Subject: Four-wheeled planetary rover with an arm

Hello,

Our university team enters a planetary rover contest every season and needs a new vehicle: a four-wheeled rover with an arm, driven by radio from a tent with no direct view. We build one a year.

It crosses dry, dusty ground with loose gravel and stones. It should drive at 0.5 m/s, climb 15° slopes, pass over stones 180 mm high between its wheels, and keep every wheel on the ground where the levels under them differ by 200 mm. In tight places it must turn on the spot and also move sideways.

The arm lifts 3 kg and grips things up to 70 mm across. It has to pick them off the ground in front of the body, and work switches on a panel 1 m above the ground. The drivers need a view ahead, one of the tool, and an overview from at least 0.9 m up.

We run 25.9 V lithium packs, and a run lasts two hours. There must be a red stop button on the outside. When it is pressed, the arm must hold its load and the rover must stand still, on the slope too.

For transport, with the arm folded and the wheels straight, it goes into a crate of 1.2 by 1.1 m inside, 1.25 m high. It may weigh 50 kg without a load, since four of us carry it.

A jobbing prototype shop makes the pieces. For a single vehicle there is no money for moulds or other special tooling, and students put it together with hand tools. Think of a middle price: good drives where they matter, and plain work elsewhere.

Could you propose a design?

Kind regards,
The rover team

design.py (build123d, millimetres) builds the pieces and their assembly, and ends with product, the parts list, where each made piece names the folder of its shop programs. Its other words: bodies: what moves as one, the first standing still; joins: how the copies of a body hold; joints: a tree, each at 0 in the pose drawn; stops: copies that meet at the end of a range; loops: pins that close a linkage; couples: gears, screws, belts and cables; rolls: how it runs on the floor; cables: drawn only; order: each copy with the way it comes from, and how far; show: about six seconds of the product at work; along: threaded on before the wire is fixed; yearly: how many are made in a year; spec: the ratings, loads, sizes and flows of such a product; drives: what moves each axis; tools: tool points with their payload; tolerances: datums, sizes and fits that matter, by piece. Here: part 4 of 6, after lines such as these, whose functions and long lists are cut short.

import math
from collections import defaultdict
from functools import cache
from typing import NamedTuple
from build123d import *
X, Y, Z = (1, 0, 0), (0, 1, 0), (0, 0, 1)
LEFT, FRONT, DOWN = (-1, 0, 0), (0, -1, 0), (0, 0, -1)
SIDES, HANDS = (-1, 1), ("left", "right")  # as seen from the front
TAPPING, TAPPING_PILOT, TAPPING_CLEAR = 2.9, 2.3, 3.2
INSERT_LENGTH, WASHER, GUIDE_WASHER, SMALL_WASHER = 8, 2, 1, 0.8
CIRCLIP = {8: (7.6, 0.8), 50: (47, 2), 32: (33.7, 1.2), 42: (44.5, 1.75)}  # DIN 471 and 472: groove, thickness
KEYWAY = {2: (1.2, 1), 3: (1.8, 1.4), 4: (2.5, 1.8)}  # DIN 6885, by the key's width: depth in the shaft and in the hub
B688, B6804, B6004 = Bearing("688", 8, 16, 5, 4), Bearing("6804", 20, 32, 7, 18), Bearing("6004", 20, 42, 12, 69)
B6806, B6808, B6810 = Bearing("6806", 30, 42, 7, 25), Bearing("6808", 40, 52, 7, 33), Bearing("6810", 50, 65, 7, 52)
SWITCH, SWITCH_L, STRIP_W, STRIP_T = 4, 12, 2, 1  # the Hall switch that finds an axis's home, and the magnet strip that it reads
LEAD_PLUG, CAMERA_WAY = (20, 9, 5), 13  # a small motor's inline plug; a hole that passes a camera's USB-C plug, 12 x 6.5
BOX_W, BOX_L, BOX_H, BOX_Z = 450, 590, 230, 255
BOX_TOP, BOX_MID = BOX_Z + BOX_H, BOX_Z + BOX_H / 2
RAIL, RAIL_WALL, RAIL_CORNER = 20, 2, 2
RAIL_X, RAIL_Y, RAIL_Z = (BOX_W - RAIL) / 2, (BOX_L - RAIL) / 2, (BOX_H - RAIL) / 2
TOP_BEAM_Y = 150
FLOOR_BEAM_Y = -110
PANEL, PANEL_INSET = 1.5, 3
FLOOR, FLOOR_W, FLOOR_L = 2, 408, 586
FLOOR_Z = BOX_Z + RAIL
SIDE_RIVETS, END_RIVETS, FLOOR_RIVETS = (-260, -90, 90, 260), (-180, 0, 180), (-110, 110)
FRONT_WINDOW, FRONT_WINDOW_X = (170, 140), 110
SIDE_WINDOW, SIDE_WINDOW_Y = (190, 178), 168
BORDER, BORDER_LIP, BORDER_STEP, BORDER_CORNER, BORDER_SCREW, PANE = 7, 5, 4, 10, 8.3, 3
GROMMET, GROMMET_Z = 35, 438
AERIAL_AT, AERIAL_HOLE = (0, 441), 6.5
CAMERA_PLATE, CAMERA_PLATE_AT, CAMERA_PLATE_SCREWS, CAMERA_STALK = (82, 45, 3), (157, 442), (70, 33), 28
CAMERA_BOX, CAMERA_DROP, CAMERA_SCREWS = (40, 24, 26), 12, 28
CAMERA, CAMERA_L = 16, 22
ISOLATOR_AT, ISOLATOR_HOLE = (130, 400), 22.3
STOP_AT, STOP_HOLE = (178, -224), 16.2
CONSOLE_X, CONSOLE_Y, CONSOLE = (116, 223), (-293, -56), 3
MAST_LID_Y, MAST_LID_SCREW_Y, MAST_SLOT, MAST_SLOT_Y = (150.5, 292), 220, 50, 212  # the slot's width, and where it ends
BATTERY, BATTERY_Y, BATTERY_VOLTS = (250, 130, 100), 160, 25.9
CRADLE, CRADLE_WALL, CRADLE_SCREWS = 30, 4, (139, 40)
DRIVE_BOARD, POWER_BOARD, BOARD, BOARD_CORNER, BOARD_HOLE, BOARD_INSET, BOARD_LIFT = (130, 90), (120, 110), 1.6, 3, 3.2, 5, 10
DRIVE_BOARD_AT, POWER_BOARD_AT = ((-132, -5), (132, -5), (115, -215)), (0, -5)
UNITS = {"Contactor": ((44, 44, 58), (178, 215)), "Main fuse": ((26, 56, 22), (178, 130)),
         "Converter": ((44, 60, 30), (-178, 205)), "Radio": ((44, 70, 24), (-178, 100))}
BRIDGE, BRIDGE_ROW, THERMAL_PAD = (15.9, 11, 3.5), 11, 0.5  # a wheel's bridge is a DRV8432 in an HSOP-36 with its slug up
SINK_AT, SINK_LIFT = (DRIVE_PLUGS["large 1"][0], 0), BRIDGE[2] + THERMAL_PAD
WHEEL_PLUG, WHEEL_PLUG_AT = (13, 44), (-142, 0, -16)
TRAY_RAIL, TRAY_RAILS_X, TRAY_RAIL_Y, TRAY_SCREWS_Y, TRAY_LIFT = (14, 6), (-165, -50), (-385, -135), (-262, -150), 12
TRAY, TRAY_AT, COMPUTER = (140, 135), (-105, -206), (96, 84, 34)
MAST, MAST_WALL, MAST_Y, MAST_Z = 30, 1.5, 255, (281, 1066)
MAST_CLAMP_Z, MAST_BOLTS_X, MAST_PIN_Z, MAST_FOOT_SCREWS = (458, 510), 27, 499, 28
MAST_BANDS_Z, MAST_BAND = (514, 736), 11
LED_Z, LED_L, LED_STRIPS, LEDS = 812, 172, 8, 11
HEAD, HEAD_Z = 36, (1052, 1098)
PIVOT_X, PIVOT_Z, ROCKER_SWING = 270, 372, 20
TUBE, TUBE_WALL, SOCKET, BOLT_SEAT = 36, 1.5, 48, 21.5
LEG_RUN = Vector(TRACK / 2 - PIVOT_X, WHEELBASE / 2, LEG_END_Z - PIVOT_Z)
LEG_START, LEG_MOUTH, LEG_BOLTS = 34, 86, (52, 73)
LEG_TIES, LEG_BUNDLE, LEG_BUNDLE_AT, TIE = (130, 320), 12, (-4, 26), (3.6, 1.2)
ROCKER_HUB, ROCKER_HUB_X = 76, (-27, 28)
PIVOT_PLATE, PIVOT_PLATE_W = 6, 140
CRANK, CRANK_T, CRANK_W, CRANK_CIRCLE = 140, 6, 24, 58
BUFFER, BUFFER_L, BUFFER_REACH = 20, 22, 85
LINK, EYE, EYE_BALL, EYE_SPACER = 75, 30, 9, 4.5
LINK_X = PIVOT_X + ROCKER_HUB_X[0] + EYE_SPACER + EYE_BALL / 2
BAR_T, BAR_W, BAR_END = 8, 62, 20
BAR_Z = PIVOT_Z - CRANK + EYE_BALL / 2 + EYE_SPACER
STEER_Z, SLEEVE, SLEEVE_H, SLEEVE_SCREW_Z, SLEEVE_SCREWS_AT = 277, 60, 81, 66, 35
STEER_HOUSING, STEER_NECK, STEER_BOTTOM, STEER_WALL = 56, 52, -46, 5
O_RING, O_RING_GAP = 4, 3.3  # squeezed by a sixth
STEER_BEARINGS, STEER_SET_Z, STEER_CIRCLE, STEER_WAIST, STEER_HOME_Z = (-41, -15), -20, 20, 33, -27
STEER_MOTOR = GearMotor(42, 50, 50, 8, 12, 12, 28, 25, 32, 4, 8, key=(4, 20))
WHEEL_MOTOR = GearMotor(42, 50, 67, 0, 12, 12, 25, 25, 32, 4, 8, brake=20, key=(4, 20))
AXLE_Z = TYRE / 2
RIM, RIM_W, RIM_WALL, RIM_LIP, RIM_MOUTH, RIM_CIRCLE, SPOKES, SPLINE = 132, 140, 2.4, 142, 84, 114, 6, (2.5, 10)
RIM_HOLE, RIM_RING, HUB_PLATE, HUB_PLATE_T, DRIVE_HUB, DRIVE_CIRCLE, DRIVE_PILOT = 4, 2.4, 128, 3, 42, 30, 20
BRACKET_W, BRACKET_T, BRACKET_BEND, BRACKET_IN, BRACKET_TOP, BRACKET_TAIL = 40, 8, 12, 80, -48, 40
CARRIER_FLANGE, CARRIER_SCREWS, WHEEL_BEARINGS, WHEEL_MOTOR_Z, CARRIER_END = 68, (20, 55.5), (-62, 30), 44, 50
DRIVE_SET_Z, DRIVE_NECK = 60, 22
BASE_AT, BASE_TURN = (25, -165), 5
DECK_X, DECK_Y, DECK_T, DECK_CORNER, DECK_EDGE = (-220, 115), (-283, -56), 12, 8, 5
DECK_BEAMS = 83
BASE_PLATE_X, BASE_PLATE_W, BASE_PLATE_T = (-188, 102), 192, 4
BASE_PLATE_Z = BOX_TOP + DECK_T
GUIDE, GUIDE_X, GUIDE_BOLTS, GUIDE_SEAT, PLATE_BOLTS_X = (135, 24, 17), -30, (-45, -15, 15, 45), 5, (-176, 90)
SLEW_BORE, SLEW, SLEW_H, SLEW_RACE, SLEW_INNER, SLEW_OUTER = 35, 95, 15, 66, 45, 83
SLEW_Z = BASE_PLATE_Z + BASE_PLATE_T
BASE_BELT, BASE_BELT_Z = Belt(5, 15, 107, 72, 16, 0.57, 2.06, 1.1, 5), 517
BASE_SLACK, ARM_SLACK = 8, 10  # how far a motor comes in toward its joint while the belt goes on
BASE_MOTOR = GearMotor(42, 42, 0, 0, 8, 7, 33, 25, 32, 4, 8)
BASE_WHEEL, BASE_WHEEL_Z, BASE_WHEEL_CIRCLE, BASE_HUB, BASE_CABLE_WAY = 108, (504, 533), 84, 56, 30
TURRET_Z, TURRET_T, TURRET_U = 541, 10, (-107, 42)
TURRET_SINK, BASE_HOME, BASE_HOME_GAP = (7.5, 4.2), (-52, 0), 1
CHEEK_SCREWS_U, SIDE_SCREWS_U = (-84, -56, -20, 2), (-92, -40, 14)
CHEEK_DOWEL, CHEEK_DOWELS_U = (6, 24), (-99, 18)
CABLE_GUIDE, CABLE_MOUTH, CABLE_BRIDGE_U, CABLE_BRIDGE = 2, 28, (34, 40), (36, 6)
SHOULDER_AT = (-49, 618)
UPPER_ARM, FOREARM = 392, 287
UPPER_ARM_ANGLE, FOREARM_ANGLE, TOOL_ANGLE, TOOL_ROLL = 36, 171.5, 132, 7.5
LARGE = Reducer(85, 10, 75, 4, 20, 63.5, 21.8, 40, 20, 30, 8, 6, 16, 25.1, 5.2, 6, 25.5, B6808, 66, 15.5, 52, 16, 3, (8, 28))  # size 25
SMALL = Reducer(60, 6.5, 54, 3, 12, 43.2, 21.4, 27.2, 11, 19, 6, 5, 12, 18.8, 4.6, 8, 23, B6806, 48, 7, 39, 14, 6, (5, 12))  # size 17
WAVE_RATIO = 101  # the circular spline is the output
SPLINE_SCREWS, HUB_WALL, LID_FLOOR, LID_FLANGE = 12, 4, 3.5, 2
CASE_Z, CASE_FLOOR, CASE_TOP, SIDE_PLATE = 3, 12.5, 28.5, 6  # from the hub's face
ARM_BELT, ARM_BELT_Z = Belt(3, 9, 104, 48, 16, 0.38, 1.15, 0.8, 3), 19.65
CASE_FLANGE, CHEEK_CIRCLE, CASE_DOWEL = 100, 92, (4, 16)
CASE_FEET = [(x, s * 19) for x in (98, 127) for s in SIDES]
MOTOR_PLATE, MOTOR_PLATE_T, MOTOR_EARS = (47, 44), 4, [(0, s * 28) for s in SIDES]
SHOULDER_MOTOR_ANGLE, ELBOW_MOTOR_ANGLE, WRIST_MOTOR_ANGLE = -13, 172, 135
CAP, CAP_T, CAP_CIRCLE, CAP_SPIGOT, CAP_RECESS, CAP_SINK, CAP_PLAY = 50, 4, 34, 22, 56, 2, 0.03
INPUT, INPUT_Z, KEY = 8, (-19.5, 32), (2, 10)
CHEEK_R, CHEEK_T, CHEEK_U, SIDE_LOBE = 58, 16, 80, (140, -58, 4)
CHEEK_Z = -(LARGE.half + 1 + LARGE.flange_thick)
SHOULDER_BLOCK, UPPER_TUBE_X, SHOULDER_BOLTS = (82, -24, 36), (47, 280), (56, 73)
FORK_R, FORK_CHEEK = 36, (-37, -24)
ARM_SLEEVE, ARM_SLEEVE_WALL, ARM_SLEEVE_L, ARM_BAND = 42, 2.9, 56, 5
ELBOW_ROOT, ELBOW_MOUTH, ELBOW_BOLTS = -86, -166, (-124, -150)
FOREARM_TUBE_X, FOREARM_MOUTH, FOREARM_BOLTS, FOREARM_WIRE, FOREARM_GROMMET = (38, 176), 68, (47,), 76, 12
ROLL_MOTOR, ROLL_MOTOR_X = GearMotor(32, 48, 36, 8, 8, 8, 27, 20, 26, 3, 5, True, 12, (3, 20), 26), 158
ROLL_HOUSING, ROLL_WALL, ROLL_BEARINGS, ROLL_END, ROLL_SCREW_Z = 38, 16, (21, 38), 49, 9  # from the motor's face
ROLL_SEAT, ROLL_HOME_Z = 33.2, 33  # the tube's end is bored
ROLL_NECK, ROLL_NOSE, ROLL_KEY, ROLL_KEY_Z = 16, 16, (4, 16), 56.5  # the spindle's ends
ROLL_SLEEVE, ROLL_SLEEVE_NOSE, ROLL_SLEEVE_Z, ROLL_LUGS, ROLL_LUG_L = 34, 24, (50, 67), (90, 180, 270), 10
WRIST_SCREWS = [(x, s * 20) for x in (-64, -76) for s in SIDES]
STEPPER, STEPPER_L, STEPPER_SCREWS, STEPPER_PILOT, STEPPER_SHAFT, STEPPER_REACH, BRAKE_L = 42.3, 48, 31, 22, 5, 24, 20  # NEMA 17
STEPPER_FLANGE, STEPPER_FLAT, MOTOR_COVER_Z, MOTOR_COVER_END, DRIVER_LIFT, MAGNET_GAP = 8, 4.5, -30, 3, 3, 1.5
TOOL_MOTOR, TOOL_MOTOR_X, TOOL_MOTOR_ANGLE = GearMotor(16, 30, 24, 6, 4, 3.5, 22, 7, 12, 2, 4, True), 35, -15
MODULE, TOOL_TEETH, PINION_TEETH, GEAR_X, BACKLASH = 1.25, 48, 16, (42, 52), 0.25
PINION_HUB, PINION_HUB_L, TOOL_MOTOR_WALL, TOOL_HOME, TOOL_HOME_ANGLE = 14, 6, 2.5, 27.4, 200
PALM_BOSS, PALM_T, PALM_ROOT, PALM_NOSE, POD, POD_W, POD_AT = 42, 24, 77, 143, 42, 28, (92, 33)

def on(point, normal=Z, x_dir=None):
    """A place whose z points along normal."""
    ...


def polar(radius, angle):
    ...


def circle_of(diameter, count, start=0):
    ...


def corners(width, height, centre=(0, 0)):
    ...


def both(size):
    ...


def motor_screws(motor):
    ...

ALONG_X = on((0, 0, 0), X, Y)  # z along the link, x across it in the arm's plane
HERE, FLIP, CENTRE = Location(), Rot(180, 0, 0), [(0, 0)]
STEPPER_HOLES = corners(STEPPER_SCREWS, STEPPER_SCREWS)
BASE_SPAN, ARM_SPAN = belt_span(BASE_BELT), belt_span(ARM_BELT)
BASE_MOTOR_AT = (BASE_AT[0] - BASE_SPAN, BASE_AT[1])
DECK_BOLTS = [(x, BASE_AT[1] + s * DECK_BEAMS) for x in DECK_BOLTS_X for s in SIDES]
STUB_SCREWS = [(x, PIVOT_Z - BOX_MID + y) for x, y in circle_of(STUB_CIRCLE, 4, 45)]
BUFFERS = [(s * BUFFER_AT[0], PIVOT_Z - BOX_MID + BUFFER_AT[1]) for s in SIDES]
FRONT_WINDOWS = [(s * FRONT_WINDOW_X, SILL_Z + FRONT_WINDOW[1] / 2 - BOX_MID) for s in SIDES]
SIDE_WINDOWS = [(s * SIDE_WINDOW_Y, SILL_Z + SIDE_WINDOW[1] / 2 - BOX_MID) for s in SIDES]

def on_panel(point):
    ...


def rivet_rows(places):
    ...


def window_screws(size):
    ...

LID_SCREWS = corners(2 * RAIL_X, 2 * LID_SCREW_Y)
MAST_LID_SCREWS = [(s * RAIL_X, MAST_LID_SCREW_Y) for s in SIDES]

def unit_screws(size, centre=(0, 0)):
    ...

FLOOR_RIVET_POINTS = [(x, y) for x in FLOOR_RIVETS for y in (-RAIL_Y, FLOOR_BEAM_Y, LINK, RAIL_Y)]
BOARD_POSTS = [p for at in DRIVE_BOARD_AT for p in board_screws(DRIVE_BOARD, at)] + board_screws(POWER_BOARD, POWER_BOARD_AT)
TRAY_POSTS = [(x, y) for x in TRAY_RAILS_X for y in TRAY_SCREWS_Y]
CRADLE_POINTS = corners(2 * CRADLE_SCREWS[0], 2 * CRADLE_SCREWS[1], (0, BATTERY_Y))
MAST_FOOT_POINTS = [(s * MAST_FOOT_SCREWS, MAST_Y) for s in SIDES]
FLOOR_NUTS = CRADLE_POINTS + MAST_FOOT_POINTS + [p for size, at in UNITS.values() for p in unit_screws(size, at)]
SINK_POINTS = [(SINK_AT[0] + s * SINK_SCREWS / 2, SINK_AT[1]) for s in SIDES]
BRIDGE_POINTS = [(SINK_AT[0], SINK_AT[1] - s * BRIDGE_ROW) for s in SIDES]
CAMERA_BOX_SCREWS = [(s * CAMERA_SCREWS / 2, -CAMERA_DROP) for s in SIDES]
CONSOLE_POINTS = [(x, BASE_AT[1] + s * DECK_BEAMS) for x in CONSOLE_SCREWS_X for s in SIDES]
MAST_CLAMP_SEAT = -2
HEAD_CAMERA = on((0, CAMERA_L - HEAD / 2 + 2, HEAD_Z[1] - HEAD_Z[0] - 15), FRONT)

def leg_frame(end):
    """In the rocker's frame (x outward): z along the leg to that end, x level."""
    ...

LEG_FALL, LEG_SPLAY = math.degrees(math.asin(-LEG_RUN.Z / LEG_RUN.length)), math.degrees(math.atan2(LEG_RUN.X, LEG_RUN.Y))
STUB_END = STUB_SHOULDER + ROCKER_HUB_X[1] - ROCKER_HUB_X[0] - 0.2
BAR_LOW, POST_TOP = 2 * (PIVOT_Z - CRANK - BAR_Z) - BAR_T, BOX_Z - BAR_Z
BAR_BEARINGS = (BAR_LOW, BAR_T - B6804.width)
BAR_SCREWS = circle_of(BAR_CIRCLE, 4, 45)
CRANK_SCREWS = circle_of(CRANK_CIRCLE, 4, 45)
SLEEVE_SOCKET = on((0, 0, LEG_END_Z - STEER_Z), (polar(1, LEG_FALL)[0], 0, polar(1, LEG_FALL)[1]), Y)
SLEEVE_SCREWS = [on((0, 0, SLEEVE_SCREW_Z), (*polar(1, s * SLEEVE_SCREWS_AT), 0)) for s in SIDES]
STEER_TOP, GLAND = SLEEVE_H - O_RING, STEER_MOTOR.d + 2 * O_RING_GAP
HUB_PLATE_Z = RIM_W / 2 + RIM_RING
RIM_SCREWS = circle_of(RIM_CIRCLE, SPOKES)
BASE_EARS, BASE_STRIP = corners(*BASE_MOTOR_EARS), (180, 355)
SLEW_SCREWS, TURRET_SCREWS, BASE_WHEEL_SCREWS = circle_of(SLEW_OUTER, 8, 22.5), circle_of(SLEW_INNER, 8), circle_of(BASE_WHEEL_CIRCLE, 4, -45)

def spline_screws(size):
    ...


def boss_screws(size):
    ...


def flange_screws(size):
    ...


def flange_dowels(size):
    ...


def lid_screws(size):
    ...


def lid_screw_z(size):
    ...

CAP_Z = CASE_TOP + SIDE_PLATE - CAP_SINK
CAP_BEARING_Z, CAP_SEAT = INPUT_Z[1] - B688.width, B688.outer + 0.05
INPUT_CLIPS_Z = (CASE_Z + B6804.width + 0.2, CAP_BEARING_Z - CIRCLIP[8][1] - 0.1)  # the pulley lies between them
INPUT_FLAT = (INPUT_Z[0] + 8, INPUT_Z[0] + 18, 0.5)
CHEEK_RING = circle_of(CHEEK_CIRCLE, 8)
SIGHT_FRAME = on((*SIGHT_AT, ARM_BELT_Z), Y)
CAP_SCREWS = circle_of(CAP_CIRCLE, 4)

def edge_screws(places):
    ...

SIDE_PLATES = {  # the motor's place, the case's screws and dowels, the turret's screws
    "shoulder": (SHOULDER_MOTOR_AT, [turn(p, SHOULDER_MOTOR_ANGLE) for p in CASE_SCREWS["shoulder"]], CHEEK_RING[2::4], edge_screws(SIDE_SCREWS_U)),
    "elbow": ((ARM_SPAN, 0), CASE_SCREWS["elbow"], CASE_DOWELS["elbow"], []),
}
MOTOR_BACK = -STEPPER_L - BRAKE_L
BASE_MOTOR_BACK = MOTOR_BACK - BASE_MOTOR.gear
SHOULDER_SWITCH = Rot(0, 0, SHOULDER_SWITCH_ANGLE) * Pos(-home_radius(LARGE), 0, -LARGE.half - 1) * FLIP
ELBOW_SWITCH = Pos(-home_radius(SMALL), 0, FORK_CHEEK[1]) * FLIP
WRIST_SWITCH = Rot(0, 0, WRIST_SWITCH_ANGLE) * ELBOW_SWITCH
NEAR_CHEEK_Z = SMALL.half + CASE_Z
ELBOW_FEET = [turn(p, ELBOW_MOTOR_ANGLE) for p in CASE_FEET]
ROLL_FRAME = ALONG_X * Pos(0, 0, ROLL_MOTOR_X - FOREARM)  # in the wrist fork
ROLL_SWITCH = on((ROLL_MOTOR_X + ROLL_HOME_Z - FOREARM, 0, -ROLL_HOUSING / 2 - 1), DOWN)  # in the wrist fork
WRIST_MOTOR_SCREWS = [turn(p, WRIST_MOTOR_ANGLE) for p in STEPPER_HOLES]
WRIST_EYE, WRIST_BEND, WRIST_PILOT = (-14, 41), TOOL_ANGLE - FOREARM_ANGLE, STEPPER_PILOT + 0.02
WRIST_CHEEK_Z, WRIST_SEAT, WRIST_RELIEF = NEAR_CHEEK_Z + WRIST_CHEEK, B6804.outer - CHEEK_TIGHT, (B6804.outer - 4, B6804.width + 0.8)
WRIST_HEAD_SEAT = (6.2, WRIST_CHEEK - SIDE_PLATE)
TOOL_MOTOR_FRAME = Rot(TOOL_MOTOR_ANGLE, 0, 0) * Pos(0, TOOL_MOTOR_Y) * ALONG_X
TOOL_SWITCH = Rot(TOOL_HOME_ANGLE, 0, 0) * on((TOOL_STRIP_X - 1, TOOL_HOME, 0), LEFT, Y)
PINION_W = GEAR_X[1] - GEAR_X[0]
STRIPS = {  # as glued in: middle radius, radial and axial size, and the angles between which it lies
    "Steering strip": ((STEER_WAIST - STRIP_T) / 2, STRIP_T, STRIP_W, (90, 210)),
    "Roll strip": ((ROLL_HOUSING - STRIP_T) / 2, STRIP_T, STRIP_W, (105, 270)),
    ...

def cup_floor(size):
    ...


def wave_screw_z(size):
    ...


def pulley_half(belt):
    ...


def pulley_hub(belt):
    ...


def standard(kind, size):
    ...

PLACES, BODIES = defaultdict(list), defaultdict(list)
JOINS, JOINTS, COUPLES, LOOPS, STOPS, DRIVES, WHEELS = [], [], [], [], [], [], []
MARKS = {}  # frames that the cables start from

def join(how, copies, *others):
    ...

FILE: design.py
class Bench:
    """Places copies in a frame and on a body, and notes the order in which they go in."""

    def __init__(self, body, frame=HERE, steps=None):
        self.body, self.frame, self.steps = body, frame, [] if steps is None else steps

    def at(self, place=HERE, body=None):
        return Bench(body or self.body, self.frame * place, self.steps)

    def to(self, frame, body=None):
        return Bench(body or self.body, frame, self.steps)

    def aside(self, place=HERE, body=None):
        """A bench for a group that is built apart."""
        return Bench(body or self.body, self.frame * place)

    def point(self, x=0, y=0, z=0):
        return list((self.frame * Pos(x, y, z)).position)

    def way(self, direction):
        return list(((self.frame * Pos(*direction)).position - self.frame.position).normalized())

    def place(self, name, at=HERE, body=None):
        PLACES[name].append(self.frame * at)
        BODIES[body or self.body].append(copy := f"{name}-{len(PLACES[name])}")
        return copy

    def step(self, copies, come=Z, travel=0):
        self.steps.append({"put": copies, **({"from": self.way(come), "travel": travel} if self.steps else {})})
        return copies

    def put(self, name, at=HERE, come=Z, travel=30, body=None):
        return self.step([self.place(name, at, body)], come, travel)[0]

    def lead(self, *legs):
        """Gives the last step a way of several straight moves, from its place outward."""
        self.steps[-1] = {"put": self.steps[-1]["put"], "path": [list(leg) for leg in legs]}

    def wind(self, name, at=HERE):
        """Straps and ties are wound on."""
        self.steps.append({"put": [copy := self.place(name, at)], "in_place": "wound"})
        return copy

    def fit(self, name, group, come=Z, travel=30):
        self.steps.append({"group": name, "steps": group.steps})
        self.step([f"@{name}"], come, travel)

    def each(self, name, z, points=CENTRE, up=1, travel=15):
        """Copies that stand on z and look up (1) or down (-1)."""
        return self.step([self.place(name, Pos(x, y, z) * Rot(90 - 90 * up, 0, 0)) for x, y in points], (0, 0, up), travel)

    def screws(self, kind, d, length, z, points=CENTRE, up=1):
        size = f"{d}x{length}" if kind == "Tapping" else f"M{d}x{length}"
        return self.each(standard(f"{kind} screw", size), z, points, up, length + 5)

    def nuts(self, d, z, points=CENTRE, up=1):
        return self.each(standard("Lock nut", f"M{d}"), z, points, up)

    def set_screw(self, d, length, z, flat, travel):
        """Its tip bears on the shaft at +x, so far from the axis."""
        self.put(standard("Set screw", f"M{d}x{length}"), on((flat + length, 0, z), X), X, travel)

    def crush_sleeves(self, name, z, points=CENTRE, up=1):
        """Into a rail's face at z."""
        self.each(name, z - up * (RAIL - RAIL_WALL), points, up, RAIL + 5)

    def inserts(self, d, z, points, host):
        join("press", self.each(standard("Insert", f"M{d}x{INSERT_LENGTH}"), z, points), host)  # melted in with a hot tip

    def clinch_nuts(self, points, sheet):
        join("press", self.each(standard("Clinch nut", "M4"), 0, points, -1), sheet)

    def rivet_nuts(self, d, z, points, rail):
        join("crimp", self.each(f"Rivet nut M{d}", z, points), rail)

    def dowels(self, size, z, points, *hosts, up=1):
        """They stand on z, and are driven in from the way that they look."""
        join("press", self.each(standard("Dowel", f"{size[0]}x{size[1]}"), z, points, up, size[1] + 10), *hosts)

    def home_strip(self, name, z, host):
        """It stands on z, and is glued to a face from below or into a turned groove from the side."""
        _, radial, axial, (start, end) = STRIPS[name]
        come = DOWN if radial > axial else (*polar(1, (start + end) / 2), 0)
        join("glue", self.put(name, Pos(0, 0, z) * Rot(0, 0, start), come), host)

    def home_switch(self, joint, nose, host, come=Z):
        MARKS[f"{joint} switch"] = self.at(nose)
        join("glue", self.at(nose).put("Home switch", come=come, travel=SWITCH_L + 8), host)

    def inline_plug(self, mark, at, name="Lead plug"):
        MARKS[f"{mark} plug"] = self.at(at * Pos(0, 0, LEAD_PLUG[2] / 2))
        self.put(name, at, DOWN if at.position.Z < 0 else Z)

    def cross_bolts(self, places):
        across = self.at(on((0, 0, 0), X, Z))
        across.screws("Button", 5, 50, BOLT_SEAT, [(s, 0) for s in places])
        across.nuts(5, -BOLT_SEAT, [(s, 0) for s in places], -1)

    def bearing(self, size, z, inner, outer, come=Z, travel=15):
        """inner and outer are the bodies of its rings."""
        return self.step([self.place(f"Bearing {size.code} {ring}", Pos(0, 0, z), body) for ring, body in (("inner", inner), ("outer", outer))], come, travel)

    def gear_motor(self, name, turns, travel, flat=0):
        return self.step([self.place(name), self.place(f"{name} shaft", Rot(0, 0, flat), turns)], DOWN, travel)

    def hinge(self, name, fixed, moves, span=None, axis=Z, **more):
        JOINTS.append({"name": name, "type": "hinge", "on": fixed, "moves": moves, "at": self.point(), "axis": self.way(axis), **({"range": list(span)} if span else {}), **more})


def seat(bearings, shaft, housing):
    for inner, outer in bearings:
        join("press", inner, shaft)
        join("press", outer, housing)


def drive(joint, motor, rated, peak, speed, brake=False):
    DRIVES.append({"joint": joint, "by": list(motor), "rated": rated, "peak": peak, "speed": speed, "brake": brake})


FRONT_FACE = on((0, -BOX_L / 2, BOX_MID), FRONT, X)


def build_frame(box):
    low, high = BOX_MID - RAIL_Z, BOX_MID + RAIL_Z
    turned, upended = Rot(0, 0, 180), Rot(0, 180, 0)
    rails = {(1, low): box.put("Side rail", Pos(RAIL_X, 0, low) * Rot(0, 0, 90))}
    beams = [box.put(name, Pos(0, y, low) * spin) for name, y, spin in
             (("Front rail", -RAIL_Y, HERE), ("Cross beam", FLOOR_BEAM_Y, HERE), ("Pivot beam", LINK, HERE), ("End rail", RAIL_Y, turned))]
    rails[-1, low] = box.put("Side rail", Pos(-RAIL_X, 0, low) * Rot(0, 0, -90))
    join("weld", beams, rails[1, low], rails[-1, low])
    fronts = {-RAIL_Z: beams[0]}
    for s in SIDES:
        side = box.at(Rot(0, 0, 90 - 90 * s))
        uprights = [side.put("Post", Pos(RAIL_X, y, BOX_MID) * Rot(0, -90, 0)) for y in both(2 * RAIL_Y)]
        uprights.append(side.put("Pivot plate", on((BOX_W / 2 - PIVOT_PLATE, 0, BOX_MID), X, Y)))
        rails[s, high] = side.put("Top rail", Pos(RAIL_X, 0, high) * Rot(0, 0, 90))
        join("weld", uprights, rails[s, low], rails[s, high])
    beams = [box.put(name, Pos(0, y, high) * spin) for name, y, spin in
             (("Front rail", -RAIL_Y, upended), *(("Deck beam", BASE_AT[1] + s * DECK_BEAMS, HERE) for s in SIDES), ("Cross beam", TOP_BEAM_Y, upended), ("Mast rail", RAIL_Y, turned))]
    join("weld", beams, rails[1, high], rails[-1, high])
    fronts[RAIL_Z] = beams[0]
    for z, rail in fronts.items():
        box.at(FRONT_FACE).rivet_nuts(4, 0, [(x, z) for x in END_RIVETS], rail)
    for s in SIDES:
        box.rivet_nuts(4, BOX_TOP, [(x, y) for x, y in LID_SCREWS + MAST_LID_SCREWS if s * x > 0], rails[s, high])
    for s, beam in zip(SIDES, beams[1:3]):
        box.rivet_nuts(5, BOX_TOP, [(x, y) for x, y in DECK_BOLTS + CONSOLE_POINTS if s * (y - BASE_AT[1]) > 0], beam)


def build_drive_board(bench):
    board = bench.put("Drive board")
    join("solder", chips := bench.each("Wheel bridge", BOARD, BRIDGE_POINTS), board)
    for pad, chip in zip(bench.each("Thermal pad", BOARD + BRIDGE[2], BRIDGE_POINTS), chips):
        join("glue", pad, chip)
    bench.each("Sink spacer", BOARD, SINK_POINTS)
    bench.each("Heat sink", BOARD + SINK_LIFT, [SINK_AT])
    bench.screws("Cap", 3, 10, 0, SINK_POINTS, -1)
    return bench


def build_floor(box):
    bench = box.aside(Pos(0, 0, FLOOR_Z))
    floor = bench.put("Floor")
    bench.clinch_nuts(FLOOR_NUTS, floor)
    for size, points in ((f"M3x{BOARD_LIFT}", BOARD_POSTS), (f"M4x{TRAY_LIFT}", TRAY_POSTS)):
        join("press", bench.step([bench.place(standard("Standoff", size), Pos(x, y)) for x, y in points], DOWN, 20), floor)
    for hand, at in zip(HANDS, DRIVE_BOARD_AT):
        bench.fit(f"{hand} drive board", build_drive_board(bench.aside(Pos(*at, BOARD_LIFT))))
    bench.each("Arm board", BOARD_LIFT, DRIVE_BOARD_AT[2:])
    bench.each("Power board", BOARD_LIFT, [POWER_BOARD_AT])
    bench.screws("Cap", 3, 8, BOARD_LIFT + BOARD, BOARD_POSTS)
    for name, (size, at) in UNITS.items():
        bench.each(name, FLOOR, [at])
        bench.screws("Button", 4, 8, FLOOR + 2, unit_screws(size, at))
    bench.each("Mast foot", FLOOR, [(0, MAST_Y)])
    bench.each("Battery", FLOOR, [(0, BATTERY_Y)])
    bench.step([bench.place("Battery cradle", Pos(s * BATTERY[0] / 2, BATTERY_Y, FLOOR) * Rot(0, 0, 90 - 90 * s)) for s in SIDES], Z, BATTERY[2] + 10)
    bench.screws("Cap", 4, 10, FLOOR + CRADLE_WALL, CRADLE_POINTS + MAST_FOOT_POINTS)
    tray = bench.aside(Pos(0, 0, TRAY_LIFT + TRAY_RAIL[1]))
    tray.clinch_nuts(unit_screws(COMPUTER, TRAY_AT), tray.put("Tray"))
    tray.each("Computer", PANEL, [TRAY_AT])
    tray.screws("Button", 4, 8, PANEL + 2, unit_screws(COMPUTER, TRAY_AT))
    bench.each("Tray rail", TRAY_LIFT, [(x, 0) for x in TRAY_RAILS_X])
    bench.fit("tray", tray)
    bench.screws("Cap", 4, 14, TRAY_LIFT + TRAY_RAIL[1] + PANEL, TRAY_POSTS)
    box.fit("floor", bench)
    box.lead((0, 0, 10), (0, -BOX_L - 20, 0))
    box.each("Floor rivet", FLOOR_Z + FLOOR, FLOOR_RIVET_POINTS)


def glaze(panel, border, pane, size, centre):
    panel.put(border, Pos(*centre, PANEL))
    panel.put(pane, Pos(*centre, -PANE), DOWN)
    panel.at(Pos(*centre)).screws("Tapping", TAPPING, 9.5, -PANE, window_screws(size), -1)


def panel_switch(bench, name, handle, thick, **joint):
    """A switch through a panel that lies under z = 0."""
    body = name.lower()
    pair = bench.step([bench.place(name), bench.place(f"{name} {handle}", body=body)], Z, 60)
    bench.put(f"{name} nut", Pos(0, 0, -thick - 3), DOWN, 60)
    bench.hinge(body, "box", body, holds_by=pair, **joint)


def hang_panel(box, name, panel, rivets, travel):
    face = box.to(panel.frame)
    face.fit(name, panel, Z, travel)
    face.each("Panel rivet", PANEL, rivet_rows(rivets))


def build_panels(box):
    front = box.aside(FRONT_FACE)
    front.clinch_nuts(corners(*CAMERA_PLATE_SCREWS, on_panel(CAMERA_PLATE_AT)), front.put("Front panel"))
    glaze(front, "Left front border", "Slotted pane", FRONT_WINDOW, FRONT_WINDOWS[0])
    glaze(front, "Right front border", "Front pane", FRONT_WINDOW, FRONT_WINDOWS[1])
    front.put("Aerial", Pos(*on_panel(AERIAL_AT), PANEL))
    front.put("Aerial nut", Pos(*on_panel(AERIAL_AT), -3), DOWN)
    plate = front.at(Pos(*on_panel(CAMERA_PLATE_AT), PANEL))
    plate.put("Camera plate")
    plate.screws("Button", 4, 8, CAMERA_PLATE[2], corners(*CAMERA_PLATE_SCREWS))
    housing = plate.put("Camera housing", Pos(0, -CAMERA_DROP, CAMERA_STALK))
    join("glue", plate.put("Camera", Pos(0, -CAMERA_DROP, CAMERA_STALK + CAMERA_BOX[2] - CAMERA_L)), housing)
    plate.screws("Tapping", TAPPING, 16, CAMERA_STALK + 6, CAMERA_BOX_SCREWS)
    box.at(FRONT_FACE).fit("front wall", front, Z, 120)
    box.at(FRONT_FACE).screws("Button", 4, 12, PANEL, rivet_rows(END_RIVETS))

    rear = box.aside(on((0, BOX_L / 2, BOX_MID), Y, LEFT))
    rear.put("Rear panel")
    panel_switch(rear.at(Pos(*on_panel((-ISOLATOR_AT[0], ISOLATOR_AT[1])), PANEL)), "Isolator", "knob", PANEL, span=(0, 90))
    hang_panel(box, "rear wall", rear, END_RIVETS, 60)

    for s, hand in zip(SIDES, HANDS):
        side = box.aside(Rot(0, 0, 90 - 90 * s) * on((BOX_W / 2, 0, BOX_MID), X, Y))
        side.put("Side panel")
        for centre in SIDE_WINDOWS:
            glaze(side, "Side border", "Side pane", SIDE_WINDOW, centre)
        side.put("Grommet", Pos(*on_panel((0, GROMMET_Z)), PANEL))
        hang_panel(box, f"{hand} wall", side, SIDE_RIVETS, 30)


def build_mast(box):
    mast = box.at(Pos(0, MAST_Y))
    bolts = mast.at(on((0, 0, BOX_MID + RAIL_Z), FRONT, X))
    bolts.crush_sleeves("Crush sleeve M5", MAST_Y - BOX_L / 2 + RAIL, [(s * MAST_BOLTS_X, 0) for s in SIDES])
    mast.put("Mast clamp", Pos(0, 0, BOX_MID + RAIL_Z), Z, 60)
    bolts.screws("Cap", 5, 50, -MAST_CLAMP_SEAT, [(s * MAST_BOLTS_X, 0) for s in SIDES])
    bolts.nuts(5, MAST_Y - BOX_L / 2 - PANEL, [(s * MAST_BOLTS_X, 0) for s in SIDES], -1)
    tube = mast.put("Mast", Pos(0, 0, MAST_Z[0]), Z, MAST_CLAMP_Z[1] - MAST_Z[0] + 10)
    mast.cross_bolts([MAST_PIN_Z])
    for k in range(LED_STRIPS):
        join("glue", mast.at(Rot(0, 0, k * 360 / LED_STRIPS)).put("LED strip", Pos(0, 0, LED_Z), X), tube)
    join("tie", [mast.wind("Mast band", Pos(0, 0, z)) for z in MAST_BANDS_Z], tube)
    top = mast.at(Pos(0, 0, HEAD_Z[0]))
    join("glue", head := top.put("Mast head"), tube)
    join("glue", top.at(HEAD_CAMERA).put("Camera"), head)


def build_lids(box):
    box.put("Mast lid", Pos(0, 0, BOX_TOP))
    box.lead((0, MAST_SLOT_Y - MAST_LID_Y[1] - 5, 0), (0, 0, 60))
    box.put("Box lid", Pos(0, 0, BOX_TOP))
    box.screws("Button", 4, 12, BOX_TOP + PANEL, LID_SCREWS + MAST_LID_SCREWS)


def build_wheel(steer, name):
    """steer's z is the axle, outward."""
    turns = f"{name} wheel"
    bench = steer.aside()
    carrier = bench.put("Motor carrier")
    motor = bench.at(Pos(0, 0, WHEEL_MOTOR_Z)).gear_motor("Wheel motor", turns, 160)
    bench.screws("Button", 4, 12, CARRIER_END, motor_screws(WHEEL_MOTOR))
    wheel = bench.at(body=turns)
    wheel.put("Drive hub")
    wheel.at(Rot(0, 0, 90)).set_screw(6, 12, DRIVE_SET_Z, WHEEL_MOTOR.shaft / 2, 25)
    bearings = [bench.bearing(B6810, WHEEL_BEARINGS[0], steer.body, turns, Z, 145)]
    shell = wheel.aside()
    rim = shell.put("Rim")
    join("glue", nave := shell.put("Nave", come=DOWN, travel=120), rim)
    wheel.fit(f"{name} rim", shell, Z, 155)
    bearings.append(bench.bearing(B6810, WHEEL_BEARINGS[1], steer.body, turns, Z, 50))
    seat(bearings, carrier, nave)
    bench.put("Circlip 50", Pos(0, 0, WHEEL_BEARINGS[1] + B6810.width), travel=45)
    tyre = wheel.put("Straight tyre" if name == "front left" else "Tyre", travel=155)
    wheel.put("Rim ring", Pos(0, 0, RIM_W / 2))
    wheel.put("Hub plate", Pos(0, 0, HUB_PLATE_Z))
    wheel.screws("Tapping", TAPPING, 16, HUB_PLATE_Z + HUB_PLATE_T, RIM_SCREWS)
    wheel.screws("Button", 4, 10, HUB_PLATE_Z + HUB_PLATE_T, circle_of(DRIVE_CIRCLE, 4, 45))
    steer.fit(turns, bench, Z, 120)
    steer.screws("Cap", 4, 16, -BRACKET_IN - BRACKET_T, corners(*CARRIER_SCREWS), -1)
    JOINTS.append({"name": turns, "type": "hinge", "on": steer.body, "moves": turns, "at": steer.point(), "axis": list(X)})
    drive(turns, motor, 6, 14, 300, brake=True)  # a relay also shorts the motor when the drives are cut
    WHEELS.append([turns, tyre])
    MARKS[turns] = steer


def build_corner(rocker, hub, end, name):
    steers = f"{name} steering"
    corner = rocker.aside(Pos(LEG_RUN.X, end * LEG_RUN.Y, STEER_Z - PIVOT_Z))
    fixed, spun_to = corner.at(Rot(0, 0, -end * (90 + LEG_SPLAY))), Rot(0, 0, -90 * end - 90)
    housing = fixed.put("Steering housing")
    motor = fixed.at(FLIP).gear_motor("Steering motor", steers, 110, 90 - end * LEG_SPLAY)
    fixed.screws("Button", 4, 12, -STEER_WALL, motor_screws(STEER_MOTOR), -1)
    shaft = corner.aside(spun_to, steers)
    spindle = shaft.put("Steering spindle")
    shaft.home_strip("Steering strip", STEER_HOME_Z - STRIP_W / 2, spindle)
    seat([shaft.bearing(B6806, z, steers, rocker.body, come, 25) for z, come in zip(STEER_BEARINGS, (DOWN, Z))], spindle, housing)
    corner.fit(f"{name} spindle", shaft, DOWN, 50)
    fixed.put("Circlip 42", Pos(0, 0, STEER_BEARINGS[0] - CIRCLIP[42][1]), DOWN, 15)
    corner.at(spun_to * Rot(0, 0, 90), steers).set_screw(6, 10, STEER_SET_Z, STEER_MOTOR.shaft / 2, 30)
    fixed.home_switch(steers, on((STEER_WAIST / 2 + 1, 0, STEER_HOME_Z), X, Y), housing)
    ring = fixed.put("O-ring", Pos(0, 0, STEER_TOP + O_RING / 2), travel=35)
    join("press", ring, sleeve := fixed.put("Steering sleeve", travel=115))
    for frame in SLEEVE_SCREWS:
        fixed.at(frame).screws("Button", 4, 8, SLEEVE / 2 - 0.4)
    steer = corner.at(body=steers)
    steer.put("Wheel bracket", Pos(0, 0, BRACKET_TOP), DOWN)
    steer.screws("Button", 5, 16, BRACKET_TOP - BRACKET_T, circle_of(STEER_CIRCLE, 4, 45), -1)
    corner.hinge(steers, rocker.body, steers, (-90, 90))
    drive(steers, motor, 8, 12, 70)
    build_wheel(steer.at(on((0, 0, AXLE_Z - STEER_Z), X, Y)), name)
    leg = rocker.at(leg_frame(end))
    tube = leg.put("Leg", Pos(0, 0, LEG_START), travel=60)
    leg.cross_bolts(LEG_BOLTS)
    leg.fit(f"{name} corner", corner, Z, 60)
    join("glue", tube, hub, sleeve)
    rocker.to(fixed.frame * SLEEVE_SOCKET).cross_bolts(LEG_BOLTS)
    bundle = Rot(0, 0, -end * math.degrees(math.atan2(*LEG_BUNDLE_AT[::-1])))
    join("tie", [leg.wind("Leg tie", Pos(0, 0, z) * bundle) for z in LEG_TIES], tube)
    rocker.to(corner.frame).put("Wheel plug", Pos(*WHEEL_PLUG_AT))
    MARKS.update({steers: corner, f"{name} motor": fixed, f"{name} leg": leg})


def build_rocker(box, s, hand):
    name = f"{hand} rocker"
    side = box.at(Rot(0, 0, 90 - 90 * s))
    wall = side.at(on((BOX_W / 2, 0, BOX_MID), X, Y))
    axle = side.at(Pos(BOX_W / 2 - PIVOT_PLATE, 0, PIVOT_Z) * ALONG_X)
    stub = axle.put("Stub axle")
    axle.lead((-s * (STUB_END + 20), 0, 0), (0, 0, BOX_H))
    wall.screws("Button", 6, 16, PANEL, STUB_SCREWS)
    buffers = wall.each("Buffer", PANEL, BUFFERS)
    wall.screws("Button", 6, 30, PANEL + BUFFER_L, BUFFERS)
    rocker = side.aside(Pos(PIVOT_X, 0, PIVOT_Z), name)
    hub = rocker.put("Rocker hub")
    pivot, inner, outer = rocker.at(ALONG_X), *ROCKER_HUB_X
    pivot.at(FLIP).inserts(5, -inner, CRANK_SCREWS, hub)
    bearings = [pivot.bearing(B6004, inner, "box", name, DOWN)]
    pivot.put("Pivot spacer", Pos(0, 0, inner + B6004.width), travel=60, body="box")
    bearings.append(pivot.bearing(B6004, outer - B6004.width, "box", name, Z, 30))
    seat(bearings, stub, hub)
    crank = pivot.put("Crank", Pos(0, 0, inner - CRANK_T), DOWN)
    pivot.screws("Button", 5, 12, inner - CRANK_T, CRANK_SCREWS, -1)
    JOINTS.append({"name": name, "type": "hinge", "on": "box", "moves": name, "at": rocker.point(), "axis": list(X),
                   "range": [-ROCKER_SWING, ROCKER_SWING], "holds_by": "load"})
    STOPS.extend({"joint": name, "at": s * way * ROCKER_SWING, "between": [crank, buffer]} for way, buffer in zip(SIDES, buffers))
    for end in SIDES:
        build_corner(rocker, hub, end, f"{'rear' if s * end > 0 else 'front'} {hand}")
    side.fit(name, rocker, X, 70)
    axle.each("Large washer", STUB_END + 0.2)
    axle.screws("Button", 8, 16, STUB_END + 2.2)
    MARKS[name] = rocker


def build_differential(box):
    pivot = box.at(Pos(0, LINK, BAR_Z))
    bench = pivot.aside(body="differential")
    bar = bench.put("Differential bar")
    hub = bench.put("Bar hub", come=DOWN)
    bench.screws("Button", 4, 14, BAR_T, BAR_SCREWS)
    bearings = [bench.bearing(B6804, BAR_BEARINGS[1], "box", "differential")]
    post = bench.put("Bar post", travel=45, body="box")
    bench.put("Bar spacer", come=DOWN, body="box")
    seat([*bearings, bench.bearing(B6804, BAR_LOW, "box", "differential", DOWN)], post, hub)
    pivot.crush_sleeves("Crush sleeve M8", POST_TOP, up=-1)
    pivot.fit("differential", bench, DOWN)
    pivot.put("Large washer", Pos(0, 0, BAR_LOW - WASHER), DOWN)
    pivot.screws("Cap", 8, 80, BAR_LOW - WASHER, up=-1)
    pivot.nuts(8, FLOOR_Z + FLOOR - BAR_Z)
    pivot.hinge("differential", "box", "differential")
    for s, hand in zip(SIDES, HANDS):
        name, rocker = f"{hand} link", f"{hand} rocker"
        link = box.aside(Pos(s * LINK_X, 0, PIVOT_Z - CRANK), name)
        along, eyes = link.at(on((0, 0, 0), Y)), [(on((0, 0, 0), (s, 0, 0), Y), rocker), (on((0, LINK, 0), DOWN, FRONT), "differential")]
        along.put("Link stud", Pos(0, 0, LINK - EYE + 10))
        for z, come in ((EYE, DOWN), (LINK - EYE - 3, Z)):
            along.put(standard("Thin nut", "M6"), Pos(0, 0, z), come, 20)
        for (eye, body), come in zip(eyes, (FRONT, Y)):
            link.step([link.place("Rod end", eye), link.place("Rod end ball", eye, body)], come, 15)
        box.fit(name, link, (s, 0, -1), 30)
        for (eye, body), thick in zip(eyes, (CRANK_T, BAR_T)):
            pin = box.to(link.frame * eye, body)
            pin.put("Rod end spacer", Pos(0, 0, -EYE_BALL / 2 - EYE_SPACER), LEFT)
            pin.screws("Cap", 6, 30, EYE_BALL / 2)
            pin.nuts(6, -EYE_BALL / 2 - EYE_SPACER - thick, up=-1)
        JOINTS.append({"name": name, "type": "ball", "on": rocker, "moves": name, "at": link.point(), "axis": list(Y), "range": [-13, 13]})
        LOOPS.append({"type": "ball", "between": [name, "differential"], "at": link.point(y=LINK)})


def fit_driver(back, screw):
    """back's z points away from the motor's rear face."""
    back.each("Driver spacer", 0, STEPPER_HOLES)
    back.step([back.place(name, Pos(0, 0, DRIVER_LIFT)) for name in ("Stepper driver", "Driver display")], Z, 15)
    back.screws("Cap", 3, screw, DRIVER_LIFT + BOARD, STEPPER_HOLES)


def build_stepper(face, joint, turns, cover, flat=0):
    """A braked stepper with its cover and driver; face's z is its shaft."""
    motor = face.aside()
    parts = motor.step([*(motor.place(f"Stepper {part}") for part in ("flange", "brake", "stator")), motor.place("Stepper shaft", Rot(0, 0, flat), turns)])
    motor.put(cover, come=DOWN, travel=50)
    MARKS[f"{joint} driver"] = motor.at(Pos(0, 0, MOTOR_BACK - MOTOR_COVER_END) * FLIP)
    fit_driver(MARKS[f"{joint} driver"], 12)
    return motor, parts[2:]


def fit_pulley(bench, name, belt, flat, length, come):
    pulley = bench.put(name, come=come)
    bench.set_screw(belt.set_screw, length, pulley_half(belt) + pulley_hub(belt) / 2, flat, 12)
    return pulley

def build_base(box):
    box.put("Deck", Pos(0, 0, BOX_TOP))
    box.each("Deck sleeve", BOX_TOP, DECK_BOLTS, travel=DECK_T + 5)
    plate = box.aside()
    sheet = plate.put("Base plate", Pos(0, 0, BASE_PLATE_Z))
    plate.home_switch("base", Pos(*BASE_AT) * Pos(*BASE_HOME, BASE_WHEEL_Z[0] - BASE_HOME_GAP) * FLIP, sheet)
    axis = plate.at(Pos(*BASE_AT, SLEW_Z))
    axis.step([axis.place("Slewing outer ring"), axis.place("Slewing inner ring", Rot(0, 0, BASE_TURN), "turret")], Z, 20)
    axis.screws("Cap", 4, 20, SLEW_H - 4.4, SLEW_SCREWS)
    axis.nuts(4, -BASE_PLATE_T, SLEW_SCREWS, -1)
    plate.at(Pos(*BASE_MOTOR_AT, BASE_PLATE_Z)).clinch_nuts(BASE_EARS, sheet)
    face, spin = plate.at(Pos(*BASE_MOTOR_AT, SLEW_Z)), 180 + 180 / BASE_BELT.small
    motor = face.step([face.place("Base gearbox"), face.place("Base motor"), face.place("Base motor shaft", Rot(0, 0, spin), "base rotor")], DOWN, 45)
    face.put("Base motor plate", travel=40)
    face.screws("Button", 4, 10, MOTOR_PLATE_T, motor_screws(BASE_MOTOR))
    face.each(standard("Washer", "M4"), MOTOR_PLATE_T, BASE_EARS)
    face.screws("Cap", 4, 14, MOTOR_PLATE_T + SMALL_WASHER, BASE_EARS)  # drawn tight once the belt is on
    MARKS["base driver"] = face.at(Pos(0, 0, BASE_MOTOR_BACK) * FLIP)
    fit_driver(MARKS["base driver"], 10)
    small = face.at(Pos(0, 0, BASE_BELT_Z - SLEW_Z) * Rot(0, 0, spin), "base rotor")
    pulley = fit_pulley(small, "Base pulley", BASE_BELT, BASE_MOTOR.flat - BASE_MOTOR.shaft / 2, 6, Z)
    box.fit("base plate", plate, Z, 145)
    box.step([box.place("Guide bar", Pos(GUIDE_X, BASE_AT[1] + s * DECK_BEAMS, SLEW_Z) * Rot(0, 0, 90 + 90 * s)) for s in SIDES], Z, 25)
    fenced = DECK_BOLTS[:2 * len(GUIDE_BOLTS)]
    box.each("Guide sleeve", SLEW_Z, fenced, travel=25)
    box.each(standard("Washer", "M5"), SLEW_Z + GUIDE_SEAT, fenced, travel=20)
    box.screws("Cap", 5, 35, SLEW_Z + GUIDE_SEAT + GUIDE_WASHER, fenced)
    box.screws("Cap", 5, 30, SLEW_Z, DECK_BOLTS[len(fenced):])
    console = box.aside(Pos(0, 0, BOX_TOP))
    console.put("Stop console")
    panel_switch(console.at(Pos(*STOP_AT, CONSOLE)), "Stop button", "head", CONSOLE, span=(0, 4), axis=DOWN, type="slide")
    box.fit("stop console", console, Z, 40)
    box.screws("Button", 5, 16, BOX_TOP + CONSOLE, CONSOLE_POINTS)

    turret = box.at(Pos(*BASE_AT) * Rot(0, 0, BASE_TURN), "turret")
    turret.put("Base hub", Pos(0, 0, SLEW_Z + SLEW_H))
    belt = box.wind("Base belt", Pos(*BASE_AT, BASE_BELT_Z) * Rot(0, 0, 180))  # the wheel has no lower flange, and is let down into it
    bell = turret.aside()
    wheel = bell.put("Base wheel", Pos(0, 0, BASE_WHEEL_Z[1]))
    bell.home_strip("Base strip", BASE_WHEEL_Z[0], wheel)
    bell.inserts(4, BASE_WHEEL_Z[1], BASE_WHEEL_SCREWS, wheel)
    turret.fit("base wheel", bell, Z, 50)
    turret.put("Base flange", Pos(0, 0, BASE_WHEEL_Z[1]))
    table = turret.put("Turret plate", Pos(0, 0, TURRET_Z))
    turret.screws("Cap", 4, 40, TURRET_Z + TURRET_T - TURRET_SINK[1], TURRET_SCREWS)
    turret.put("Cable guide", Pos(0, 0, TURRET_Z + TURRET_T))
    turret.put("Cable bridge", Pos(0, 0, TURRET_Z + TURRET_T + CABLE_GUIDE))
    turret.screws("Cap", 4, 30, TURRET_Z + TURRET_T + 2 * CABLE_GUIDE, BASE_WHEEL_SCREWS[:2])
    turret.screws("Cap", 4, 25, TURRET_Z + TURRET_T, BASE_WHEEL_SCREWS[2:])
    axis.hinge("base", "box", "turret", (-170, 170))
    face.hinge("base rotor", "box", "base rotor")
    COUPLES.append({"follows": "base rotor", "drive": "base", "between": [pulley, wheel], "belt": belt})
    drive("base", motor[1:], 18, 25, 30, brake=True)
    return turret, table


def build_reducer(fork, name, size, angle, moves):
    """The hub of a pitch joint with its splines and its trunnion, built apart from the fork."""
    make = "Large" if size is LARGE else "Small"
    hub = fork.aside(Rot(0, 0, angle), moves)
    shell = hub.put(f"{name.title()} hub")
    join("glue", housing := hub.put(f"{make} barrel", travel=60), shell)
    hub.home_strip(f"{make} strip", -size.half, housing)
    bearing = hub.bearing(size.bearing, -size.half, fork.body, moves, DOWN)
    spline = hub.put(f"{make} circular spline")
    hub.screws("Cap", size.screw, size.screw_length, size.seat + size.width, spline_screws(size))
    still = hub.at(Rot(0, 0, -angle), fork.body)
    seat([bearing], post := still.put(f"{make} trunnion", come=DOWN), housing)
    still.put(f"{make} flexspline", travel=50)
    still.screws("Cap", size.boss_screw, size.boss_screw_length, cup_floor(size), boss_screws(size))
    return hub, shell, spline, post


def fix_small_trunnion(fork, post, cheek):
    fork.dowels(SMALL.dowel, FORK_CHEEK[0] + SMALL.dowel[1], flange_dowels(SMALL), post, cheek, up=-1)
    fork.screws("Button", 4, 12, FORK_CHEEK[0], flange_screws(SMALL), -1)


def screw_lid(hub, size, travel):
    screw = standard("Button screw", f"M{size.screw}x{size.lid_screw_length}")
    hub.each(screw, lid_screw_z(size), lid_screws(size), travel=travel)


def build_belt_joint(fork, name, size, angle, moves, motor_angle, span, rating):
    make, feeds, rotor = "Large" if size is LARGE else "Small", f"{name} input", f"{name} rotor"
    hub, socket, spline, post = build_reducer(fork, name, size, angle, moves)
    stage = Rot(0, 0, motor_angle) * Pos(0, 0, size.half)
    shaft = fork.aside(stage, feeds)
    spindle = shaft.put("Input shaft")
    wave = shaft.put(f"{make} wave generator", Pos(0, 0, -size.half), DOWN)
    shaft.set_screw(3, 5, wave_screw_z(size) - size.half, INPUT / 2 - INPUT_FLAT[2], 15)
    hub.fit(f"{name} wave generator", shaft)
    lid_copy = hub.put(f"{make} lid", travel=50)
    screw_lid(hub, size, 20)
    face = hub.at(Rot(0, 0, -angle) * stage, feeds)
    seat([face.bearing(B688, CASE_Z + B6804.width - B688.width, feeds, moves, Z, 35)], spindle, lid_copy)
    face.put("Circlip 8", Pos(0, 0, INPUT_CLIPS_Z[0]))
    face.put("Key", on((INPUT / 2 - KEYWAY[KEY[0]][0], 0, ARM_BELT_Z), X, Z), X)
    if name == "elbow":  # the fork would hide the nuts later
        join("glue", hub.put("Forearm tube", ALONG_X * Pos(0, 0, FOREARM_TUBE_X[0]), X, 60), socket)
        hub.at(ALONG_X * Rot(0, 0, 180)).cross_bolts(FOREARM_BOLTS)
        hub.put("Tube grommet", ALONG_X * Pos(0, 0, FOREARM_WIRE), FRONT)
    fork.fit(f"{name} hub", hub, Z, 90)

    side = fork.at(stage)
    case = side.aside()
    shell = case.put(f"{name.title()} belt case")
    seat([case.bearing(B6804, CASE_Z, moves, fork.body, DOWN)], lid_copy, shell)
    side.fit(f"{name} belt case", case, Z, 40)
    if name == "elbow":
        side.screws("Button", 4, 14, CASE_FLOOR - 2.5, CASE_FEET)
    large = side.put("Input pulley", body=feeds)
    side.put("Circlip 8", Pos(0, 0, INPUT_CLIPS_Z[1]), body=feeds)
    belt = side.wind("Arm belt", Pos(0, 0, ARM_BELT_Z))

    motor_at, screws, dowels, turret_screws = SIDE_PLATES[name]
    square = -motor_angle if turret_screws else 0
    outside = side.at(Rot(0, 0, square))
    plate = outside.put(f"{name.title()} side plate", Pos(0, 0, CASE_TOP))
    outside.dowels(CASE_DOWEL, CASE_TOP + SIDE_PLATE - CASE_DOWEL[1], dowels, plate, shell)
    outside.screws("Tapping", TAPPING, 16, CASE_TOP + SIDE_PLATE, screws)
    if turret_screws:
        outside.screws("Button", 5, 16, CASE_TOP + SIDE_PLATE, turret_screws)
    cap = outside.aside()
    cover = cap.put(f"{name.title()} cap")
    inner, outer = cap.bearing(B688, CAP_BEARING_Z, feeds, fork.body, DOWN)
    join("press", inner, spindle)
    join("glue", outer, cover)
    outside.fit(f"{name} cap", cap)
    outside.screws("Button", 3, 8, CAP_Z + CAP_T, CAP_SCREWS)

    mount = outside.at(Pos(*motor_at, CASE_TOP + SIDE_PLATE))
    motor, stepper = build_stepper(mount.at(Pos(0, 0, MOTOR_PLATE_T) * FLIP), name, rotor, f"{'Shoulder motor' if turret_screws else 'Motor'} cover", square)
    motor.to(mount.frame).put("Motor plate", come=DOWN)
    motor.to(mount.frame).screws("Button", 3, 8, 0, STEPPER_HOLES, -1)
    small = fit_pulley(motor.to(side.frame * Pos(ARM_SPAN, 0, ARM_BELT_Z), rotor), "Motor pulley", ARM_BELT, STEPPER_FLAT - STEPPER_SHAFT / 2, 4, DOWN)
    mount.fit(f"{name} motor", motor)  # its pulley goes down into the slack belt nearer the joint, and draws it out
    mount.lead(*(Vector(side.way(way)) * travel for way, travel in ((Z, 2), (LEFT, ARM_SLACK), (Z, 35))))
    for s, ear in zip(SIDES, MOTOR_EARS):
        mount.put(standard("Washer", "M4"), Pos(*ear, MOTOR_PLATE_T), (0, s, 0), 25)
    mount.screws("Cap", 4, 10, MOTOR_PLATE_T + SMALL_WASHER, MOTOR_EARS)
    join("press", side.at(SIGHT_FRAME).put("Sight plug", travel=12), shell)

    fork.hinge(name, fork.body, moves, span)
    fork.hinge(feeds, fork.body, feeds)
    side.at(Pos(ARM_SPAN, 0)).hinge(rotor, fork.body, rotor)
    COUPLES.extend([{"follows": feeds, "drive": name, "ratio": WAVE_RATIO, "between": [wave, spline], "unit": True},
                    {"follows": rotor, "drive": feeds, "between": [small, large], "belt": belt}])
    drive(name, stepper, *rating, brake=True)
    return fork.at(Rot(0, 0, angle), moves), socket, post


def build_upper_arm(turret, table):
    fork = turret.at(Plane.XZ.location * Pos(*SHOULDER_AT))
    cheek = fork.put("Shoulder cheek", come=DOWN)
    fork.dowels(CHEEK_DOWEL, CHEEK_Z + CHEEK_DOWEL[1] / 2, edge_screws(CHEEK_DOWELS_U), cheek, table, up=-1)
    fork.screws("Button", 5, 25, CHEEK_Z - CHEEK_T, edge_screws(CHEEK_SCREWS_U), -1)
    fork.home_switch("shoulder", SHOULDER_SWITCH, cheek, DOWN)
    span = (-15 - UPPER_ARM_ANGLE, 150 - UPPER_ARM_ANGLE)
    link, hub, post = build_belt_joint(fork, "shoulder", LARGE, UPPER_ARM_ANGLE, "upper arm", SHOULDER_MOTOR_ANGLE, span, (57, 90, 12))
    fork.dowels(LARGE.dowel, CHEEK_Z + LARGE.dowel[1] / 2, flange_dowels(LARGE), post, cheek, up=-1)
    fork.screws("Cap", 5, 30, CHEEK_Z - CHEEK_T, flange_screws(LARGE), -1)
    join("press", fork.put("Cheek plug", Pos(0, 0, CHEEK_Z - CHEEK_T), DOWN, 12), cheek)
    back = fork.at(on((0, 0, CHEEK_Z - CHEEK_T), DOWN, LEFT))
    back.put("Shoulder cover")
    back.screws("Tapping", TAPPING, 16, 3, CHEEK_RING)
    tube = link.at(ALONG_X)
    inner = tube.put("Upper arm tube", Pos(0, 0, UPPER_TUBE_X[0]), travel=45)
    tube.cross_bolts(SHOULDER_BOLTS)
    start = Pos(0, 0, UPPER_ARM + ELBOW_MOUTH - ARM_SLEEVE_L)
    join("glue", sleeve := tube.put("Arm sleeve", start, travel=120), inner)
    join("tie", tube.wind("Arm band", start), sleeve)
    elbow = link.at(Pos(UPPER_ARM, 0))
    elbow.inserts(4, NEAR_CHEEK_Z, ELBOW_FEET, shell := elbow.put("Elbow fork", come=X, travel=60))
    join("glue", inner, hub, shell)
    elbow.at(ALONG_X).cross_bolts(ELBOW_BOLTS)
    elbow.home_switch("elbow", ELBOW_SWITCH, shell)
    fork.inline_plug("bus", Pos(104, 42, 88) * Rot(0, 0, -70), "Bus plug")
    MARKS.update({"turret": fork, "upper arm": link, "elbow": elbow})
    return elbow, shell


def build_forearm(fork, cheek):
    bend = FOREARM_ANGLE - UPPER_ARM_ANGLE
    link, _, post = build_belt_joint(fork, "elbow", SMALL, bend, "forearm", ELBOW_MOTOR_ANGLE, (-75 - bend, 143 - bend), (24, 54, 18))
    fix_small_trunnion(fork, post, cheek)
    join("press", fork.put("Cheek plug", Pos(0, 0, FORK_CHEEK[0]), DOWN, 12), cheek)
    tube = link.at(ALONG_X)
    roll = tube.aside(Pos(0, 0, ROLL_MOTOR_X))
    housing = roll.put("Roll housing")
    roll.home_strip("Roll strip", ROLL_HOME_Z - STRIP_W / 2, housing)
    motor = roll.gear_motor("Roll motor", "wrist", 55)
    roll.screws("Cap", 3, 20, ROLL_WALL, motor_screws(ROLL_MOTOR))
    shaft = roll.aside(body="wrist")
    spindle = shaft.put("Roll spindle")
    shaft.put("Roll key", on((ROLL_NOSE / 2 - KEYWAY[ROLL_KEY[0]][0], 0, ROLL_KEY_Z), X, Z), X)
    seat([shaft.bearing(B6804, z, "wrist", "forearm", come, 45) for z, come in zip(ROLL_BEARINGS, (DOWN, Z))], spindle, housing)
    roll.fit("roll spindle", shaft, Z, 55)
    roll.put("Circlip 32", Pos(0, 0, ROLL_BEARINGS[1] + B6804.width), travel=35)
    tube.fit("forearm roll", roll, Z, 135)
    for x, y in circle_of(TUBE, 4):
        tube.at(on((x, y, ROLL_MOTOR_X + ROLL_SCREW_Z), (x, y, 0))).screws("Button", 4, 8, 0)
    roll.hinge("forearm roll", "forearm", "wrist", (-150, 150))
    drive("forearm roll", motor, 8, 10, 45, brake=True)
    link.inline_plug("roll", Pos(52, -46, -10))
    MARKS["forearm"] = link
    return link.at(Pos(FOREARM, 0), "wrist")


def build_wrist(fork):
    bend = WRIST_BEND
    apart = fork.aside()
    apart.inserts(4, NEAR_CHEEK_Z, WRIST_SCREWS, root := apart.put("Wrist fork"))
    join("glue", apart.at(ROLL_FRAME).put("Roll sleeve", travel=130), root)
    fork.fit("wrist fork", apart, X, 60)
    fork.at(ROLL_FRAME).each("Large washer", ROLL_SLEEVE_Z[1])
    fork.at(ROLL_FRAME).screws("Button", 8, 16, ROLL_SLEEVE_Z[1] + WASHER)
    fork.home_switch("forearm roll", ROLL_SWITCH, root)
    fork.home_switch("wrist", WRIST_SWITCH, root)
    hub, shell, spline, post = build_reducer(fork, "wrist", SMALL, bend, "hand")
    hub.home_switch("tool roll", TOOL_SWITCH, shell, DOWN)
    face, half_tooth = hub.at(TOOL_MOTOR_FRAME * Pos(0, 0, TOOL_MOTOR_X)), 180 / PINION_TEETH
    motor = face.gear_motor("Tool motor", "tool pinion", 110, half_tooth)
    face.screws("Cap", TOOL_MOTOR.screw, 6, TOOL_MOTOR_WALL, motor_screws(TOOL_MOTOR))
    gear = face.at(Pos(0, 0, GEAR_X[0] - TOOL_MOTOR_X) * Rot(0, 0, half_tooth), "tool pinion")
    pinion = gear.put("Tool pinion")
    gear.set_screw(4, 5, PINION_W + PINION_HUB_L / 2, TOOL_MOTOR.flat - TOOL_MOTOR.shaft / 2, 12)
    fork.fit("wrist hub", hub, Z, 90)
    fix_small_trunnion(fork, post, root)

    side = fork.aside()
    cheek = side.put("Wrist cheek")
    flat = bend + 5.5 * 360 / SPLINE_SCREWS  # the set screw faces a slot in the lid
    mount = side.at(Rot(0, 0, WRIST_MOTOR_ANGLE) * Pos(0, 0, WRIST_CHEEK_Z) * FLIP)
    stepper, pair = build_stepper(mount, "wrist", "wrist rotor", "Motor cover", WRIST_MOTOR_ANGLE - flat)
    side.fit("wrist motor", stepper, Z, 35)
    side.screws("Button", 3, 10, NEAR_CHEEK_Z + WRIST_HEAD_SEAT[1], WRIST_MOTOR_SCREWS, -1)
    journal = side.aside(body="hand")
    lid_copy = journal.put("Small lid", Rot(0, 0, bend))
    seat([journal.bearing(B6804, NEAR_CHEEK_Z, "hand", "wrist")], lid_copy, cheek)
    side.fit("wrist lid", journal, DOWN, 35)  # the cheek is warmed to 70 C, so that the outer ring slides in with no load on the balls
    rotor = side.at(Rot(0, 0, flat), "wrist rotor")
    wave = rotor.put("Wrist wave generator", come=DOWN)
    rotor.set_screw(3, 6, wave_screw_z(SMALL), STEPPER_FLAT - STEPPER_SHAFT / 2, 32)
    fork.fit("wrist cheek", side)
    screw_lid(fork.at(Rot(0, 0, bend), "hand"), SMALL, 30)
    fork.screws("Button", 4, 16, WRIST_CHEEK_Z, WRIST_SCREWS)
    fork.hinge("wrist", "wrist", "hand", (-90 - bend, 90 - bend))
    fork.hinge("wrist rotor", "wrist", "wrist rotor")
    COUPLES.append({"follows": "wrist rotor", "drive": "wrist", "ratio": WAVE_RATIO, "between": [wave, spline], "unit": True})
    drive("wrist", pair, 12, 28, 45, brake=True)

    hand = fork.at(Rot(0, 0, bend), "hand")
    hand.hinge("tool roll", "hand", "palm", (-180, 180), X)
    face.hinge("tool pinion", "hand", "tool pinion")
    COUPLES.append({"follows": "tool pinion", "drive": "tool roll", "ratio": -TOOL_TEETH / PINION_TEETH, "between": [pinion, "Palm-1"]})
    drive("tool roll", motor, 2.2, 3, 54)
    hand.inline_plug("tool", Pos(-40, 50, -50) * Rot(0, 0, -42))
    hand.inline_plug("grip", Pos(22, -22, -50) * Rot(0, 0, -30))
    fork.to(MARKS["wrist driver"].frame).inline_plug("supply", Pos(38, -6, 4) * Rot(0, 0, 180), "Supply plug")
    MARKS.update({"wrist": fork, "hand": hand, "tool motor": face})
    return hand.at(Rot(90 + TOOL_ROLL, 0, 0), "palm"), shell


def knurled_pins(bench, length, points, host):
    join("press", pins := bench.each("Long pin" if length == PALM_T else "Short pin", -length / 2, points, travel=length + 5), host)
    return pins
